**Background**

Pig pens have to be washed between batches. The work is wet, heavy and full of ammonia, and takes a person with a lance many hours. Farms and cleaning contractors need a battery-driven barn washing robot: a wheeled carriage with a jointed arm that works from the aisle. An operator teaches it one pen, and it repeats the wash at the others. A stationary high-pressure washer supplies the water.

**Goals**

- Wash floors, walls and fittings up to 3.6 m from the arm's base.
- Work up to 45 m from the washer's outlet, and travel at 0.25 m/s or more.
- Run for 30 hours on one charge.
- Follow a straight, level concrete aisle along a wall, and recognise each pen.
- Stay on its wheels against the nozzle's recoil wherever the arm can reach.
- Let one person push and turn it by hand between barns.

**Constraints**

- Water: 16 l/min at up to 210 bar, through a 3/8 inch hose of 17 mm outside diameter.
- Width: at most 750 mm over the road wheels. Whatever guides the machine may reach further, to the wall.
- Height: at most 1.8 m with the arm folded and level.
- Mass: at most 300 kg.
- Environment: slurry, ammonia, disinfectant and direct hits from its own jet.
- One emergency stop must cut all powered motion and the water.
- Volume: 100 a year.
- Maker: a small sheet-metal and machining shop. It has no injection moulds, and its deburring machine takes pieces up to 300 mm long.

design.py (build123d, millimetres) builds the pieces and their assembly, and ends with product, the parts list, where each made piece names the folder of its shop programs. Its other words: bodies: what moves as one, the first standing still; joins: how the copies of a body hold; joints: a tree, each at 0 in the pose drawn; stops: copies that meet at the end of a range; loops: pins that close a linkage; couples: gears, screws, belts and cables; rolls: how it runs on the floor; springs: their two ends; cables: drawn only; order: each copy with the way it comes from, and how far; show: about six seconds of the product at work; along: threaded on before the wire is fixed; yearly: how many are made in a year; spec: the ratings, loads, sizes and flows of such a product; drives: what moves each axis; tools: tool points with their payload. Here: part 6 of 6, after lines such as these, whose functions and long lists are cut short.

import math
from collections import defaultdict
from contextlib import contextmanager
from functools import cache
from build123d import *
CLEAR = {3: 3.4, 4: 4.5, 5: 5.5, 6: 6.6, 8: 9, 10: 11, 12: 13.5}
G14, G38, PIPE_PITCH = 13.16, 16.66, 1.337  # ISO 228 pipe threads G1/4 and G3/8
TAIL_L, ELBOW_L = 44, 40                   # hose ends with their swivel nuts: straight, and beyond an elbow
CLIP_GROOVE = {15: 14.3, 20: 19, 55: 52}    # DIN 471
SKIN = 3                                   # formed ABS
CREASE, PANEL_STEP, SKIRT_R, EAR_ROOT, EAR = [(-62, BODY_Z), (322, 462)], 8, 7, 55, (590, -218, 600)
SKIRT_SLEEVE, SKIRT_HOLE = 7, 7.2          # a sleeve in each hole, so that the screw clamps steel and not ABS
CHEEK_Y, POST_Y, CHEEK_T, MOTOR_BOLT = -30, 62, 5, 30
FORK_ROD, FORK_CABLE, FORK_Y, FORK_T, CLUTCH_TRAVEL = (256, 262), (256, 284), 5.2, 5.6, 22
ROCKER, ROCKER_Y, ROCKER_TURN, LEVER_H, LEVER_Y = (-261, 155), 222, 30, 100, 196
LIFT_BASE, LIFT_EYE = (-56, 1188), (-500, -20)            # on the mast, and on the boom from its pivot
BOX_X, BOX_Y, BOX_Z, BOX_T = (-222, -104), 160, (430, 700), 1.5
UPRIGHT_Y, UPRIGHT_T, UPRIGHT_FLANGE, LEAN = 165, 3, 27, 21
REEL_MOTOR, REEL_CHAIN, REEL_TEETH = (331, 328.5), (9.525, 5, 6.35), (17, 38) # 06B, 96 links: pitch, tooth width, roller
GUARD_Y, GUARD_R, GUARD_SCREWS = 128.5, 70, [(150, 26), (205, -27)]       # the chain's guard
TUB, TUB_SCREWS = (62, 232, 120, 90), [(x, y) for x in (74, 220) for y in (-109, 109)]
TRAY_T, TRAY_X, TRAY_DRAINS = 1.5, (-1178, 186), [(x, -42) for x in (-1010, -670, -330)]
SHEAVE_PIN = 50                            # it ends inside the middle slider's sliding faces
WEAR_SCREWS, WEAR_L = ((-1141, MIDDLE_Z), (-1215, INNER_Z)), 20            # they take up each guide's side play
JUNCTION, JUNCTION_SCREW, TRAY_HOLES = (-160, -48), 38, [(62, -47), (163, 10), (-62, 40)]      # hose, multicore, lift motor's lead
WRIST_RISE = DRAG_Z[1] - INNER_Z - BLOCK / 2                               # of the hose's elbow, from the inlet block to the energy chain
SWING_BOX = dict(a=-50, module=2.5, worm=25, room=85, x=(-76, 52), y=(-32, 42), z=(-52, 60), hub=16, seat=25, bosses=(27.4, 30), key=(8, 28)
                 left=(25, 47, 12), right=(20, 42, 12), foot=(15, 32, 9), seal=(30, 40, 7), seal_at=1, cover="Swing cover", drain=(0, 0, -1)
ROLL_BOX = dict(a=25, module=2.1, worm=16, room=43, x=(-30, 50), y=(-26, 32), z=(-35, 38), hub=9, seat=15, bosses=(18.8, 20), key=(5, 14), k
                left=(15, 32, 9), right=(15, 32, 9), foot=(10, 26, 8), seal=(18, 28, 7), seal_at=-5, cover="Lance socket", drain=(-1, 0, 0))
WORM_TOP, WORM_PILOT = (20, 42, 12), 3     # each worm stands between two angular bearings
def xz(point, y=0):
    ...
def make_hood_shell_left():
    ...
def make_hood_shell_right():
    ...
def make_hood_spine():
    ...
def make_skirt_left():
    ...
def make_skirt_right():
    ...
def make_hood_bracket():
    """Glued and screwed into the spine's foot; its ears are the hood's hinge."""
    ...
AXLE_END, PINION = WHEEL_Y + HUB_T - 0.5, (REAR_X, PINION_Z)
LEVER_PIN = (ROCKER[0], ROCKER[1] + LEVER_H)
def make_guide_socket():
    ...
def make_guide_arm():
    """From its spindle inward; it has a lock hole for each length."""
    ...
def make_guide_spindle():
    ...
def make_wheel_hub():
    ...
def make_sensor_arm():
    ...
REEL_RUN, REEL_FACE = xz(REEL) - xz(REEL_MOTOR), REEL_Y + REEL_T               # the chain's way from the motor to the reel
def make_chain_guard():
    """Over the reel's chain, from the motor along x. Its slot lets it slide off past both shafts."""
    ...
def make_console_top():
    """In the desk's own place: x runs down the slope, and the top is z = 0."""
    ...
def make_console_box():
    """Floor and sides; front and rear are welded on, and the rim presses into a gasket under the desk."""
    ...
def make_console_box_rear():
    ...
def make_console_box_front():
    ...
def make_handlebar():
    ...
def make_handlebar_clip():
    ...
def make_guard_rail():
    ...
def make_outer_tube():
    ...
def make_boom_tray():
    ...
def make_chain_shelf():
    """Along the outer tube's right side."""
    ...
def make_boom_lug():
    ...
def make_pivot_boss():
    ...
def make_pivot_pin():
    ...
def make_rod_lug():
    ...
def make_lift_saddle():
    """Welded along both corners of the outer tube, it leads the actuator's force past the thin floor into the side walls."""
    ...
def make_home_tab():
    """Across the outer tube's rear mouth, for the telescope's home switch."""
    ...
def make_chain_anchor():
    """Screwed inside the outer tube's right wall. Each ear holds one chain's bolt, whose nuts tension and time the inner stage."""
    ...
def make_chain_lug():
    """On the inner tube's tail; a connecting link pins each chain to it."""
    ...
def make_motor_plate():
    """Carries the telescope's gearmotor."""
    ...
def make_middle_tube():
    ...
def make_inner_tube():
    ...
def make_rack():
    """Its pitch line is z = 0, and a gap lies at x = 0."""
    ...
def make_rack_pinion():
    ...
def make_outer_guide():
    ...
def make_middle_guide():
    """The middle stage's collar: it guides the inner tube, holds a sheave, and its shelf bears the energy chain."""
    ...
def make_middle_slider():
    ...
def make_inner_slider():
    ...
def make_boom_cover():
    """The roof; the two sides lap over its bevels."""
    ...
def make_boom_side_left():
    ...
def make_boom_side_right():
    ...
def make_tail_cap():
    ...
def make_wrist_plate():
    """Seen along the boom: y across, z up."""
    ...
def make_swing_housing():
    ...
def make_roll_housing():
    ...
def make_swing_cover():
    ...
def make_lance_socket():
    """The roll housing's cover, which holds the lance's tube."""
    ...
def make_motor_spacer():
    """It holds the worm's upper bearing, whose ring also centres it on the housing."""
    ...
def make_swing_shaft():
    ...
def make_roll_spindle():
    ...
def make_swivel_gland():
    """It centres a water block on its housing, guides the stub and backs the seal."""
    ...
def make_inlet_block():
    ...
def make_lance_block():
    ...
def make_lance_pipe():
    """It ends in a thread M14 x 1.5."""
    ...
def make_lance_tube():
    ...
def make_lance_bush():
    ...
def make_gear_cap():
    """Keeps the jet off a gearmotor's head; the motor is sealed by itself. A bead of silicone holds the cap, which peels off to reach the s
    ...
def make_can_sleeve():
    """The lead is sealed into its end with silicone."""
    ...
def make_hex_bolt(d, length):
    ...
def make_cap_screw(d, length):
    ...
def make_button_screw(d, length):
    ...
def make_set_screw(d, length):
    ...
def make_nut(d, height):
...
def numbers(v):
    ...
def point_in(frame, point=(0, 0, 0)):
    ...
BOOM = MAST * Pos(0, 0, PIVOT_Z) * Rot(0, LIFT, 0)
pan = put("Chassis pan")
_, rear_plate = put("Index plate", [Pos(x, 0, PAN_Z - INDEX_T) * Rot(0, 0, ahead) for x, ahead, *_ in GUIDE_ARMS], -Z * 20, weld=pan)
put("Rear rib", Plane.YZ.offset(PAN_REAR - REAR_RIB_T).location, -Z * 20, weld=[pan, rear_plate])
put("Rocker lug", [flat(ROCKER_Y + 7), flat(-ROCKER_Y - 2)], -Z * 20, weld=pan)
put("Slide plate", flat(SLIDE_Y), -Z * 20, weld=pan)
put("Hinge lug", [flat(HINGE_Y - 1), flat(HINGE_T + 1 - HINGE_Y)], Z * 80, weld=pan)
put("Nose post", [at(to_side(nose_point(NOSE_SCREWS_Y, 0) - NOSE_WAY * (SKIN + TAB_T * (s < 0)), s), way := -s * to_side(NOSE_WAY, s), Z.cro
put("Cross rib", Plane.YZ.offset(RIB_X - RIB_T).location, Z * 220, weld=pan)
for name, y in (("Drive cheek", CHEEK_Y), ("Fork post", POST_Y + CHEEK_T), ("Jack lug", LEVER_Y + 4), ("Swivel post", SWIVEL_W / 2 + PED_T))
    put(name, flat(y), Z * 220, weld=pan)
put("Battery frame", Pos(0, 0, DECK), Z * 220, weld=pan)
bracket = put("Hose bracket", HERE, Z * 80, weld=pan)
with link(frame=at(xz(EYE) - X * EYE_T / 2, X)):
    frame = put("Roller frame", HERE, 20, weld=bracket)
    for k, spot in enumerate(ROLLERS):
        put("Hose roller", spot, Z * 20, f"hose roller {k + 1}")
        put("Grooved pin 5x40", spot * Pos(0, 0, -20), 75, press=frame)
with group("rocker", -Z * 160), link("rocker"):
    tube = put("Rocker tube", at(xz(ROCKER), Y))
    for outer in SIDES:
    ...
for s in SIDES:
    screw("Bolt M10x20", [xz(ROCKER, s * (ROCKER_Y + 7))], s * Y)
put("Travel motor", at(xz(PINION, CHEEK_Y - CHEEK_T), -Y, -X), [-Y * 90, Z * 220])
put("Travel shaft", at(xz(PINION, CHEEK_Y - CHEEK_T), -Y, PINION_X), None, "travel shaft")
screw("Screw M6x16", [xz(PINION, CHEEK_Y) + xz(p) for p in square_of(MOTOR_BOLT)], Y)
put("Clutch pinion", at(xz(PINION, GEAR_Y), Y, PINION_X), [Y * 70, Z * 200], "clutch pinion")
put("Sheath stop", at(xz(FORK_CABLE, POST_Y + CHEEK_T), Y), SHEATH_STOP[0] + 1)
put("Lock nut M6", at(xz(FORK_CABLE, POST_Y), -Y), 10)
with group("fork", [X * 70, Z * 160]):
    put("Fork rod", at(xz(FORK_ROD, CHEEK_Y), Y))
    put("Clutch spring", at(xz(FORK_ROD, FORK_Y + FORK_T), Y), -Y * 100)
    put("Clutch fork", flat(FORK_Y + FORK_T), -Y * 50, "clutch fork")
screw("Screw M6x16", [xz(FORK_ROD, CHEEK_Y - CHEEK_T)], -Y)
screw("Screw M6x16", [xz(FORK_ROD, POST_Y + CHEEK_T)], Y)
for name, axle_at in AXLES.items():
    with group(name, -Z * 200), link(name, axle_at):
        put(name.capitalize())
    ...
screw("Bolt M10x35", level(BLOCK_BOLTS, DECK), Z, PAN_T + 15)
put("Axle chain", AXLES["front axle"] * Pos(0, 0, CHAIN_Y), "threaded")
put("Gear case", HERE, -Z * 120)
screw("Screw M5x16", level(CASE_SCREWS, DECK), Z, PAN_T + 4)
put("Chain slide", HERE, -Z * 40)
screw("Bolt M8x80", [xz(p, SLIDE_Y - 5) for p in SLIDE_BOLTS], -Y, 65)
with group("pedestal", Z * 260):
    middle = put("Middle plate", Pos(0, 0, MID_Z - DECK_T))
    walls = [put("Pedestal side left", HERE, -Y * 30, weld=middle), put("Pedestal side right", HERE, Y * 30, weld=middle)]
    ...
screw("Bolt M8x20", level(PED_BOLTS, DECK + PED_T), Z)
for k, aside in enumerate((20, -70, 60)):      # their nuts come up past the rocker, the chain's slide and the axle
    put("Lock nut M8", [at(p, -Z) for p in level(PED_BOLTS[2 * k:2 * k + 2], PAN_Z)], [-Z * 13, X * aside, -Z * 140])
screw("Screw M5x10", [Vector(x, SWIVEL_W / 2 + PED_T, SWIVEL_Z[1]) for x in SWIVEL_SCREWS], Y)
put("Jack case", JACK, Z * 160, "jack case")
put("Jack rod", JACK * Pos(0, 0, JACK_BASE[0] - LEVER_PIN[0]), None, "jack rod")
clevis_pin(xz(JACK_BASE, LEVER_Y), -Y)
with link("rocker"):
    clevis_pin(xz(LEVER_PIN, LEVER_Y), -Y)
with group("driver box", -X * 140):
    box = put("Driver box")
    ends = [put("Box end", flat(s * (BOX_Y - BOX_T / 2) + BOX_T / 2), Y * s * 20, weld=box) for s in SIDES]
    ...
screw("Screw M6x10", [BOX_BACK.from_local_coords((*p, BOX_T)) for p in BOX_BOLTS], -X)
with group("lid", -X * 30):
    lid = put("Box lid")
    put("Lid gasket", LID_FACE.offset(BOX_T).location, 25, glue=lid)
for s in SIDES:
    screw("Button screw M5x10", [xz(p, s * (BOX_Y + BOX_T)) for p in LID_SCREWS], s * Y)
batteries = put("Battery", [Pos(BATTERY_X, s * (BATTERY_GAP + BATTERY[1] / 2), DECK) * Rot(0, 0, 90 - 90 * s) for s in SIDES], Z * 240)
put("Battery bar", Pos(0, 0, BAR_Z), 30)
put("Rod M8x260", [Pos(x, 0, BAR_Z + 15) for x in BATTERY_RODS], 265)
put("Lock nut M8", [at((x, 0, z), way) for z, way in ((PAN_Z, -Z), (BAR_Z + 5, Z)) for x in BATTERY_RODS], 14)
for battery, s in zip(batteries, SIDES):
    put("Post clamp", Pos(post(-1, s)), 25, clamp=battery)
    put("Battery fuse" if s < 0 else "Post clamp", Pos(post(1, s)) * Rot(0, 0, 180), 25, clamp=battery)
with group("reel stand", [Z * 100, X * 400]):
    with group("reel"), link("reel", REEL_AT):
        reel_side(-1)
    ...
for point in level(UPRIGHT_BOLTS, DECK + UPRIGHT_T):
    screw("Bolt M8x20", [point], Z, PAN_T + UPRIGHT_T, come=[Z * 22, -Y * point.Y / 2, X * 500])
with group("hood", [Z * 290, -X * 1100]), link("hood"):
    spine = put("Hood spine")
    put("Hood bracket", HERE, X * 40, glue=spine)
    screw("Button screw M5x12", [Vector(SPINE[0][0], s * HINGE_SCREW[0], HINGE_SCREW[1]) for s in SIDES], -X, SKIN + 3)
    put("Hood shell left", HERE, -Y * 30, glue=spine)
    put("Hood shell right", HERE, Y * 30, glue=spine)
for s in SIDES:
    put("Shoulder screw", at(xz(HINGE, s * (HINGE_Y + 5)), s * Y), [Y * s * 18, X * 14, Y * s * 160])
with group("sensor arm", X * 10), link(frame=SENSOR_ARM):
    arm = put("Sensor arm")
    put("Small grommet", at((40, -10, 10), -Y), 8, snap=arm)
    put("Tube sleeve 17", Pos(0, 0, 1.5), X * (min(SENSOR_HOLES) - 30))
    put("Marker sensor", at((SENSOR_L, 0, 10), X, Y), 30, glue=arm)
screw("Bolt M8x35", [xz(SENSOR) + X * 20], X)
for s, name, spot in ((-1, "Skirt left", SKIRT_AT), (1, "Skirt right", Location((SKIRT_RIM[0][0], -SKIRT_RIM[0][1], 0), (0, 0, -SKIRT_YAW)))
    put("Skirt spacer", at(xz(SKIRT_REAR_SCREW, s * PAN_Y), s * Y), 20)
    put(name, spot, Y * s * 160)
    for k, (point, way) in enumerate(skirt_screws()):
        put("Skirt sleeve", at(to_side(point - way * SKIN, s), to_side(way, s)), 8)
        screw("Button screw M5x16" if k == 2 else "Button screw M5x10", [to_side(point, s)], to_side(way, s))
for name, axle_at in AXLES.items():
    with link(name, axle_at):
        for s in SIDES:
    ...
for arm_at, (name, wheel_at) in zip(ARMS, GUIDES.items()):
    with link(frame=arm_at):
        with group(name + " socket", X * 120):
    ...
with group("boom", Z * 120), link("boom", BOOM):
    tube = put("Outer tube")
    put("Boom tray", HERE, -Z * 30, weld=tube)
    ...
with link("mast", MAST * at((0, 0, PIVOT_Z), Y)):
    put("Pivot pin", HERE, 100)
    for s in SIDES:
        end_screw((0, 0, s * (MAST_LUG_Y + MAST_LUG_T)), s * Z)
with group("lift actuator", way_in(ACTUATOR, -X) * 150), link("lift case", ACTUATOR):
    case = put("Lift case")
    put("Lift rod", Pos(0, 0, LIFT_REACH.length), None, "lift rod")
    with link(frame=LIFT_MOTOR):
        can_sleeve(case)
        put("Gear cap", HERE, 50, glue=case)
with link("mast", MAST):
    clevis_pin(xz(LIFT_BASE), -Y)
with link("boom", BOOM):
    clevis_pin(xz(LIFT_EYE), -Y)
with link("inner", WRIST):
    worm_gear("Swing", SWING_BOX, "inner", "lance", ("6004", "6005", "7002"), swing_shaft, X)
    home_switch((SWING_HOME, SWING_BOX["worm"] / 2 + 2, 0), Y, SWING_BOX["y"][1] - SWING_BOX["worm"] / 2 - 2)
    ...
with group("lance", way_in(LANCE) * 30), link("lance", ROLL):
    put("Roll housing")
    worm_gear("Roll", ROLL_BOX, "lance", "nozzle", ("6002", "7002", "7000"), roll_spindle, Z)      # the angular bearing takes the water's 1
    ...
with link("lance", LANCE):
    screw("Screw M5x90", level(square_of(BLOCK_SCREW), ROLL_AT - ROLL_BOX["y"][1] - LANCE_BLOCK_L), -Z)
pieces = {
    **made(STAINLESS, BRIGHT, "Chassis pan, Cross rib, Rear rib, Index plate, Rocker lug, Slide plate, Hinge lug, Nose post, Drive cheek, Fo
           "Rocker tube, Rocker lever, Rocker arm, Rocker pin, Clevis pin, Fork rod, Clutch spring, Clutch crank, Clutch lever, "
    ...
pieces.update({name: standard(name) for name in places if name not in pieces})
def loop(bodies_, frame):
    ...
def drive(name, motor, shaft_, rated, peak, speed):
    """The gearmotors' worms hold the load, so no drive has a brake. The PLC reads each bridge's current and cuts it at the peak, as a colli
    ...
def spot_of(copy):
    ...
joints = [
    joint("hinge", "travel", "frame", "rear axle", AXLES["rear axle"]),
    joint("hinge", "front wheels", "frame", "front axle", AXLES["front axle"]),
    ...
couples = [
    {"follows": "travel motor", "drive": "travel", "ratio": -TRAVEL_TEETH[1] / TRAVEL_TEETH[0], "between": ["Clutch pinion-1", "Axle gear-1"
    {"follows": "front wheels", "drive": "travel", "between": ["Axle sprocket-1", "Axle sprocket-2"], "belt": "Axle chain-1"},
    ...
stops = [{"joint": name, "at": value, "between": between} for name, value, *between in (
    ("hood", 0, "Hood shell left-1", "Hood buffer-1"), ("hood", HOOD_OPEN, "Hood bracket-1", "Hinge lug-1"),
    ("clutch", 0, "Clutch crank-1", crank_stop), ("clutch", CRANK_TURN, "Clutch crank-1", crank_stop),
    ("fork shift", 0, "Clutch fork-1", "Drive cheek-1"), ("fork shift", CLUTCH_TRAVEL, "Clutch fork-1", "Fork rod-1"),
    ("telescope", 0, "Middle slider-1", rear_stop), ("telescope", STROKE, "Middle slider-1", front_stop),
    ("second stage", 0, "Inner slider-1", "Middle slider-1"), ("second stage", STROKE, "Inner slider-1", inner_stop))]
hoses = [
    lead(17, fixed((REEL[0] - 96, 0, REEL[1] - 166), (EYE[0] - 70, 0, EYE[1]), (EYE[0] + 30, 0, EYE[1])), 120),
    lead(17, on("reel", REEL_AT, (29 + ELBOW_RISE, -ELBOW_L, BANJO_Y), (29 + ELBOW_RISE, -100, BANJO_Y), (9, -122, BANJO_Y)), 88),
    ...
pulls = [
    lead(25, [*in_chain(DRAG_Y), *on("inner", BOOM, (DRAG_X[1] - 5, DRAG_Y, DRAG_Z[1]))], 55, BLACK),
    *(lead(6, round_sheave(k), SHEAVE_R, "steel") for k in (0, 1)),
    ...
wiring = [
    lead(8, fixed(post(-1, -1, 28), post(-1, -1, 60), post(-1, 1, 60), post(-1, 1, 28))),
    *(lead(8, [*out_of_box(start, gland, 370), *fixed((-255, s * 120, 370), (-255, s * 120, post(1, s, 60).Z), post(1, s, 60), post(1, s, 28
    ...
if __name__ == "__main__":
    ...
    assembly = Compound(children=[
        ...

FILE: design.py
        *[place * make_hex_bolt(12, 16) for place in places["Bolt M12x16"]],  # Bolt M12x16
        *[place * make_chain(*REEL_CHAIN, REEL_TEETH, REEL_RUN.length) for place in places["Reel chain"]],  # Reel chain
        *[place * make_chain_guard() for place in places["Chain guard"]],  # Chain guard
        *[place * make_round(0, 12, UPRIGHT_Y - UPRIGHT_T - GUARD_Y - BOX_T, inside=CLEAR[5]) for place in places["Guard spacer"]],  # Guard spacer
        *[place * make_cap_screw(5, 40) for place in places["Screw M5x40"]],  # Screw M5x40
        *[place * make_guard_rail() for place in places["Guard rail"]],  # Guard rail
        *[place * make_handlebar() for place in places["Handlebar"]],  # Handlebar
        *[place * make_handlebar_clip() for place in places["Handlebar clip"]],  # Handlebar clip
        *[place * make_handlebar_spacer() for place in places["Handlebar spacer"]],  # Handlebar spacer
        *[place * make_button_screw(6, 50) for place in places["Button screw M6x50"]],  # Button screw M6x50
        *[place * make_console_top() for place in places["Console top"]],  # Console top
        *[place * make_gasket(TUB[0] - 3, TUB[1] + 3, -TUB[2] - 3, TUB[2] + 3) for place in places["Console gasket"]],  # Console gasket
        *[place * make_touch_panel() for place in places["Touch panel"]],  # Touch panel
        *[place * make_nut(4, 3.2) for place in places["Nut M4"]],  # Nut M4
        *[place * make_stop_button() for place in places["Stop button"]],  # Stop button
        *[place * make_stop_contacts() for place in places["Stop contacts"]],  # Stop contacts
        *[place * make_main_switch() for place in places["Main switch"]],  # Main switch
        *[place * make_nut(22, 5) for place in places["Panel nut"]],  # Panel nut
        *[place * make_console_box() for place in places["Console box"]],  # Console box
        *[place * make_console_box_front() for place in places["Console box front"]],  # Console box front
        *[place * make_console_box_rear() for place in places["Console box rear"]],  # Console box rear
        *[place * make_round(-3.5, 13, -BOX_T, 10, 0, 13, 2, inside=7) for place in places["Small grommet"]],  # Small grommet
        *[place * make_antenna() for place in places["Antenna"]],  # Antenna
        *[place * make_round(0, 10, TUB[3] - BOX_T, inside=CLEAR[5]) for place in places["Box spacer"]],  # Box spacer
        *[place * make_round(0, 10, 1, inside=5.3) for place in places["Sealing washer"]],  # Sealing washer
        *[place * make_cap_screw(5, 100) for place in places["Screw M5x100"]],  # Screw M5x100
        *[place * make_button_screw(6, 10) for place in places["Button screw M6x10"]],  # Button screw M6x10
        *[place * make_hood_spine() for place in places["Hood spine"]],  # Hood spine
        *[place * make_hood_bracket() for place in places["Hood bracket"]],  # Hood bracket
        *[place * make_button_screw(5, 12) for place in places["Button screw M5x12"]],  # Button screw M5x12
        *[place * make_hood_shell_left() for place in places["Hood shell left"]],  # Hood shell left
        *[place * make_hood_shell_right() for place in places["Hood shell right"]],  # Hood shell right
        *[place * make_sensor_arm() for place in places["Sensor arm"]],  # Sensor arm
        *[place * make_round(0, 13, 17, inside=CLEAR[8]) for place in places["Tube sleeve 17"]],  # Tube sleeve 17
        *[place * make_marker_sensor() for place in places["Marker sensor"]],  # Marker sensor
        *[place * make_hex_bolt(8, 35) for place in places["Bolt M8x35"]],  # Bolt M8x35
        *[place * make_round(0, 12, PANEL_STEP, inside=CLEAR[5]) for place in places["Skirt spacer"]],  # Skirt spacer
        *[place * make_skirt_left() for place in places["Skirt left"]],  # Skirt left
        *[place * make_round(0, SKIRT_SLEEVE, SKIN, inside=5.3) for place in places["Skirt sleeve"]],  # Skirt sleeve
        *[place * make_button_screw(5, 16) for place in places["Button screw M5x16"]],  # Button screw M5x16
        *[place * make_skirt_right() for place in places["Skirt right"]],  # Skirt right
        *[place * make_key(6, 36) for place in places["Key 6x36"]],  # Key 6x36
        *[place * make_road_rim() for place in places["Road rim"]],  # Road rim
        *[place * make_road_tyre() for place in places["Road tyre"]],  # Road tyre
        *[place * make_wheel_hub() for place in places["Wheel hub"]],  # Wheel hub
        *[place * make_guide_socket() for place in places["Guide socket"]],  # Guide socket
        *[place * make_round(0, 16, 26, inside=CLEAR[10]) for place in places["Tube sleeve 26"]],  # Tube sleeve 26
        *[place * make_hex_bolt(10, 50) for place in places["Bolt M10x50"]],  # Bolt M10x50
        *[place * make_hex_bolt(8, 45) for place in places["Bolt M8x45"]],  # Bolt M8x45
        *[place * make_guide_arm() for place in places["Guide arm"]],  # Guide arm
        *[place * make_round(0, 16, 21, inside=CLEAR[10]) for place in places["Tube sleeve 21"]],  # Tube sleeve 21
        *[place * make_guide_spindle() for place in places["Guide spindle"]],  # Guide spindle
        *[place * make_hex_bolt(10, 40) for place in places["Bolt M10x40"]],  # Bolt M10x40
        *[place * make_guide_rim() for place in places["Guide rim"]],  # Guide rim
        *[place * make_guide_tyre() for place in places["Guide tyre"]],  # Guide tyre
        *[place * make_round(0, 24, 2, inside=8.4) for place in places["Guide washer"]],  # Guide washer
        *[place * make_hex_bolt(8, 40) for place in places["Bolt M8x40"]],  # Bolt M8x40
        *[place * make_outer_tube() for place in places["Outer tube"]],  # Outer tube
        *[place * make_boom_tray() for place in places["Boom tray"]],  # Boom tray
        *[place * make_clinch_nut(4) for place in places["Clinch nut M4"]],  # Clinch nut M4
        *[place * make_lift_saddle() for place in places["Lift saddle"]],  # Lift saddle
        *[place * make_rod_lug() for place in places["Rod lug"]],  # Rod lug
        *[place * make_home_tab() for place in places["Home tab"]],  # Home tab
        *[place * make_boom_lug() for place in places["Boom lug"]],  # Boom lug
        *[place * make_pivot_boss() for place in places["Pivot boss"]],  # Pivot boss
        *[place * make_motor_plate() for place in places["Motor plate"]],  # Motor plate
        *[place * make_chain_shelf() for place in places["Chain shelf"]],  # Chain shelf
        *[place * make_round(-3.5, 19, -TRAY_T, 16, 0, 19, 2, inside=13) for place in places["Tray grommet"]],  # Tray grommet
        *[place * make_tray_union() for place in places["Tray union"]],  # Tray union
        *[place * make_unit(100, 26, 60, JUNCTION_SCREW) for place in places["Junction box"]],  # Junction box
        *[place * make_chain_end() for place in places["Chain end"]],  # Chain end
        *[place * make_button_screw(4, 8) for place in places["Button screw M4x8"]],  # Button screw M4x8
        *[place * make_middle_tube() for place in places["Middle tube"]],  # Middle tube
        *[place * make_rack() for place in places["Rack"]],  # Rack
        *[place * make_outer_guide() for place in places["Outer guide"]],  # Outer guide
        *[place * make_middle_slider() for place in places["Middle slider"]],  # Middle slider
        *[place * make_sheave() for place in places["Sheave"]],  # Sheave
        *[place * make_round(0, 6, SHEAVE_PIN) for place in places["Grooved pin 6x50"]],  # Grooved pin 6x50
        *[place * make_round(0, 6, 40) for place in places["Grooved pin 6x40"]],  # Grooved pin 6x40
        *[place * make_inner_tube() for place in places["Inner tube"]],  # Inner tube
        *[place * make_wrist_plate() for place in places["Wrist plate"]],  # Wrist plate
        *[place * make_chain_lug() for place in places["Chain lug"]],  # Chain lug
        *[place * make_swing_housing() for place in places["Swing housing"]],  # Swing housing
        *[place * make_middle_guide() for place in places["Middle guide"]],  # Middle guide
        *[place * make_inner_slider() for place in places["Inner slider"]],  # Inner slider
        *[place * make_round(0, 6, 30) for place in places["Grooved pin 6x30"]],  # Grooved pin 6x30
        *[place * make_button_screw(4, 10) for place in places["Button screw M4x10"]],  # Button screw M4x10
        *[place * make_cap_screw(5, 70) for place in places["Screw M5x70"]],  # Screw M5x70
        *[place * make_set_screw(8, WEAR_L) for place in places["Wear screw"]],  # Wear screw
        *[place * make_chain_anchor() for place in places["Chain anchor"]],  # Chain anchor
        *[place * make_chain_bolt() for place in places["Chain bolt"]],  # Chain bolt
        *[place * make_nut(5, 2.7) for place in places["Thin nut M5"]],  # Thin nut M5
        *[place * make_rack_pinion() for place in places["Rack pinion"]],  # Rack pinion
        *[place * make_gearmotor() for place in places["Slow gearmotor"]],  # Slow gearmotor
        *[place * make_gearmotor_shaft() for place in places["Slow gearmotor shaft"]],  # Slow gearmotor shaft
        *[place * make_energy_chain() for place in places["Energy chain"]],  # Energy chain
        *[place * make_cap_screw(4, 12) for place in places["Screw M4x12"]],  # Screw M4x12
        *[place * make_boom_cover() for place in places["Boom cover"]],  # Boom cover
        *[place * make_tail_cap() for place in places["Tail cap"]],  # Tail cap
        *[place * make_boom_side_left() for place in places["Boom side left"]],  # Boom side left
        *[place * make_boom_side_right() for place in places["Boom side right"]],  # Boom side right
        *[place * make_button_screw(4, 5) for place in places["Button screw M4x5"]],  # Button screw M4x5
        *[place * make_tie_mount() for place in places["Tie mount"]],  # Tie mount
        *[place * make_button_screw(5, 8) for place in places["Button screw M5x8"]],  # Button screw M5x8
        *[place * make_set_screw(8, 8) for place in places["Set screw M8x8"]],  # Set screw M8x8
        *[place * make_pivot_pin() for place in places["Pivot pin"]],  # Pivot pin
        *[place * make_lift_case() for place in places["Lift case"]],  # Lift case
        *[place * make_lift_rod() for place in places["Lift rod"]],  # Lift rod
        *[place * make_can_sleeve() for place in places["Can sleeve"]],  # Can sleeve
        *[place * make_gear_cap() for place in places["Gear cap"]],  # Gear cap

        *[place * make_outer_ring(*ROLL_BOX["foot"]) for place in places["Bearing 7000 outer"]],  # Bearing 7000 outer
        *[place * make_inner_ring(*ROLL_BOX["foot"]) for place in places["Bearing 7000 inner"]],  # Bearing 7000 inner
        *[place * make_outer_ring(*SWING_BOX["foot"]) for place in places["Bearing 7002 outer"]],  # Bearing 7002 outer
        *[place * make_inner_ring(*SWING_BOX["foot"]) for place in places["Bearing 7002 inner"]],  # Bearing 7002 inner
        *[place * make_outer_ring(*SWING_BOX["right"]) for place in places["Bearing 6004 outer"]],  # Bearing 6004 outer
        *[place * make_inner_ring(*SWING_BOX["right"]) for place in places["Bearing 6004 inner"]],  # Bearing 6004 inner
        *[place * make_swing_worm() for place in places["Swing worm"]],  # Swing worm
        *[place * make_swing_shaft() for place in places["Swing shaft"]],  # Swing shaft
        *[place * make_lance_block() for place in places["Lance block"]],  # Lance block
        *[place * make_swing_cover() for place in places["Swing cover"]],  # Swing cover
        *[place * make_round(0, 40, 7, inside=30) for place in places["Swing seal"]],  # Swing seal
        *[place * make_key(8, 28) for place in places["Key 8x28"]],  # Key 8x28
        *[place * make_swing_wheel() for place in places["Swing wheel"]],  # Swing wheel
        *[place * make_cap_screw(5, 16) for place in places["Screw M5x16"]],  # Screw M5x16
        *[place * make_clip(CLIP_GROOVE[20], 25, 1.1, 4) for place in places["Circlip 20"]],  # Circlip 20
        *[place * make_swivel_gland() for place in places["Swivel gland"]],  # Swivel gland
        *[place * make_swivel_seal() for place in places["Swivel seal"]],  # Swivel seal
        *[place * make_inlet_block() for place in places["Inlet block"]],  # Inlet block
        *[place * make_cap_screw(5, 50) for place in places["Screw M5x50"]],  # Screw M5x50
        *[place * make_hose_elbow(G14, 8, WRIST_RISE) for place in places["Hose elbow G1/4"]],  # Hose elbow G1/4
        *[place * make_motor_spacer() for place in places["Motor spacer"]],  # Motor spacer
        *[place * make_outer_ring(*WORM_TOP) for place in places["Bearing 7004 outer"]],  # Bearing 7004 outer
        *[place * make_inner_ring(*WORM_TOP) for place in places["Bearing 7004 inner"]],  # Bearing 7004 inner
        *[place * make_cap_screw(5, 60) for place in places["Screw M5x60"]],  # Screw M5x60
        *[place * make_roll_housing() for place in places["Roll housing"]],  # Roll housing
        *[place * make_outer_ring(15, 32, 9) for place in places["Bearing 6002 outer"]],  # Bearing 6002 outer
        *[place * make_inner_ring(15, 32, 9) for place in places["Bearing 6002 inner"]],  # Bearing 6002 inner
        *[place * make_roll_worm() for place in places["Roll worm"]],  # Roll worm
        *[place * make_roll_spindle() for place in places["Roll spindle"]],  # Roll spindle
        *[place * make_lance_pipe() for place in places["Lance pipe"]],  # Lance pipe
        *[place * make_lance_socket() for place in places["Lance socket"]],  # Lance socket
        *[place * make_round(0, 28, 7, inside=18) for place in places["Roll seal"]],  # Roll seal
        *[place * make_key(5, 14) for place in places["Key 5x14"]],  # Key 5x14
        *[place * make_roll_wheel() for place in places["Roll wheel"]],  # Roll wheel
        *[place * make_round(0, 4, 2) for place in places["Small magnet"]],  # Small magnet
        *[place * make_cap_screw(4, 16) for place in places["Screw M4x16"]],  # Screw M4x16
        *[place * make_clip(CLIP_GROOVE[15], 20, 1.1, 3) for place in places["Circlip 15"]],  # Circlip 15
        *[place * make_lance_tube() for place in places["Lance tube"]],  # Lance tube
        *[place * make_button_screw(5, 6) for place in places["Button screw M5x6"]],  # Button screw M5x6
        *[place * make_lance_bush() for place in places["Lance bush"]],  # Lance bush
        *[place * make_round(0, 7, 0.5, inside=3.2) for place in places["Washer M3"]],  # Washer M3
        *[place * make_cap_screw(3, 8) for place in places["Screw M3x8"]],  # Screw M3x8
        *[place * make_nut(14, 7) for place in places["Thin nut M14"]],  # Thin nut M14
        *[place * make_nozzle_holder() for place in places["Nozzle holder"]],  # Nozzle holder
        *[place * make_rotary_nozzle() for place in places["Rotary nozzle"]],  # Rotary nozzle
        *[place * make_fan_nozzle() for place in places["Fan nozzle"]],  # Fan nozzle
        *[place * make_cap_screw(5, 90) for place in places["Screw M5x90"]],  # Screw M5x90
    ])

product = {
    "name": "Barn washing robot",
    "yearly": 100,
    "pieces": pieces,
    "bodies": bodies,
    "joins": joins,
    "joints": joints,
    "stops": stops,
    "couples": couples,
    "loops": [loop(["lift rod", "boom"], BOOM * Pos(xz(LIFT_EYE))), loop(["jack rod", "rocker"], Pos(xz(LEVER_PIN, LEVER_Y))),
              {**loop(["clutch fork", "clutch pinion"], Pos(xz(PINION, FORK_Y + FORK_T / 2))), "type": "slot", "along": [1, 0, 0]}],
    "springs": [{"copy": "Clutch spring-1", "from": ["clutch fork", numbers(xz(FORK_ROD, FORK_Y + FORK_T))], "to": ["frame", numbers(xz(FORK_ROD, POST_Y))]}],
    "rolls": {"along": [-1, 0, 0], "wheels": [["front wheels", "Road tyre-1"], ["travel", "Road tyre-3"]], "driven_by": "travel"},
    "drives": [
        drive("travel", "Travel motor-1", "Travel shaft-1", 72, 140, 107),
        drive("slew", "Slew motor-1", "Slew shaft-1", 260, 350, 12),
        drive("lift", "Lift case-1", "Lift rod-1", 900, 1600, 3.5),      # with the boom near level; at the lowest the 10 kN give 470, where the floor limits the reach and 380 are needed
        drive("telescope", "Slow gearmotor-1", "Slow gearmotor shaft-1", 1150, 1600, 48),
        drive("swing", "Slow gearmotor-2", "Slow gearmotor shaft-2", 115, 150, 21),
        drive("roll", "Gearmotor-2", "Gearmotor shaft-2", 10, 20, 67),
        drive("reel", "Gearmotor-1", "Gearmotor shaft-1", 25, 50, 120),
        drive("transport", "Jack case-1", "Jack rod-1", 430, 500, 2.4),
    ],
    "tools": [{"on": "Rotary nozzle-1", "at": numbers(point_in(spot_of("Rotary nozzle-1"), (0, 0, 110))), "payload_kg": 6}],      # it carries nothing: this is the jet's recoil of 60 N
    "cables": hoses + pulls + wiring,
    "order": order,
    "show": [
        {"move": {"travel": -110, "reel": 90, "slew": 70, "lift": 14}, "seconds": 1.5},
        {"move": {"telescope": 600, "swing": 35, "roll": 180}, "seconds": 1.5},
        {"move": {"swing": -30, "lift": -6, "roll": -180, "slew": 100}, "seconds": 1.5},
        {"move": {"travel": 0, "reel": 0, "slew": 0, "lift": 0, "telescope": 0, "swing": 0, "roll": 0}, "seconds": 2},
    ],
    "spec": {"grams": 270000, "volts": 24, "run_hours": 30, "loads": [{"in": "Lance pipe-1", "bar": 210}],
             "flows": [{"of": "water", "bar": 210, "in": numbers(point_in(spot_of("Hose elbow G1/4-1"), (ELBOW_L - 14, 0, WRIST_RISE))), "out": numbers(point_in(spot_of("Rotary nozzle-1"), (0, 0, 90)))}]},
}
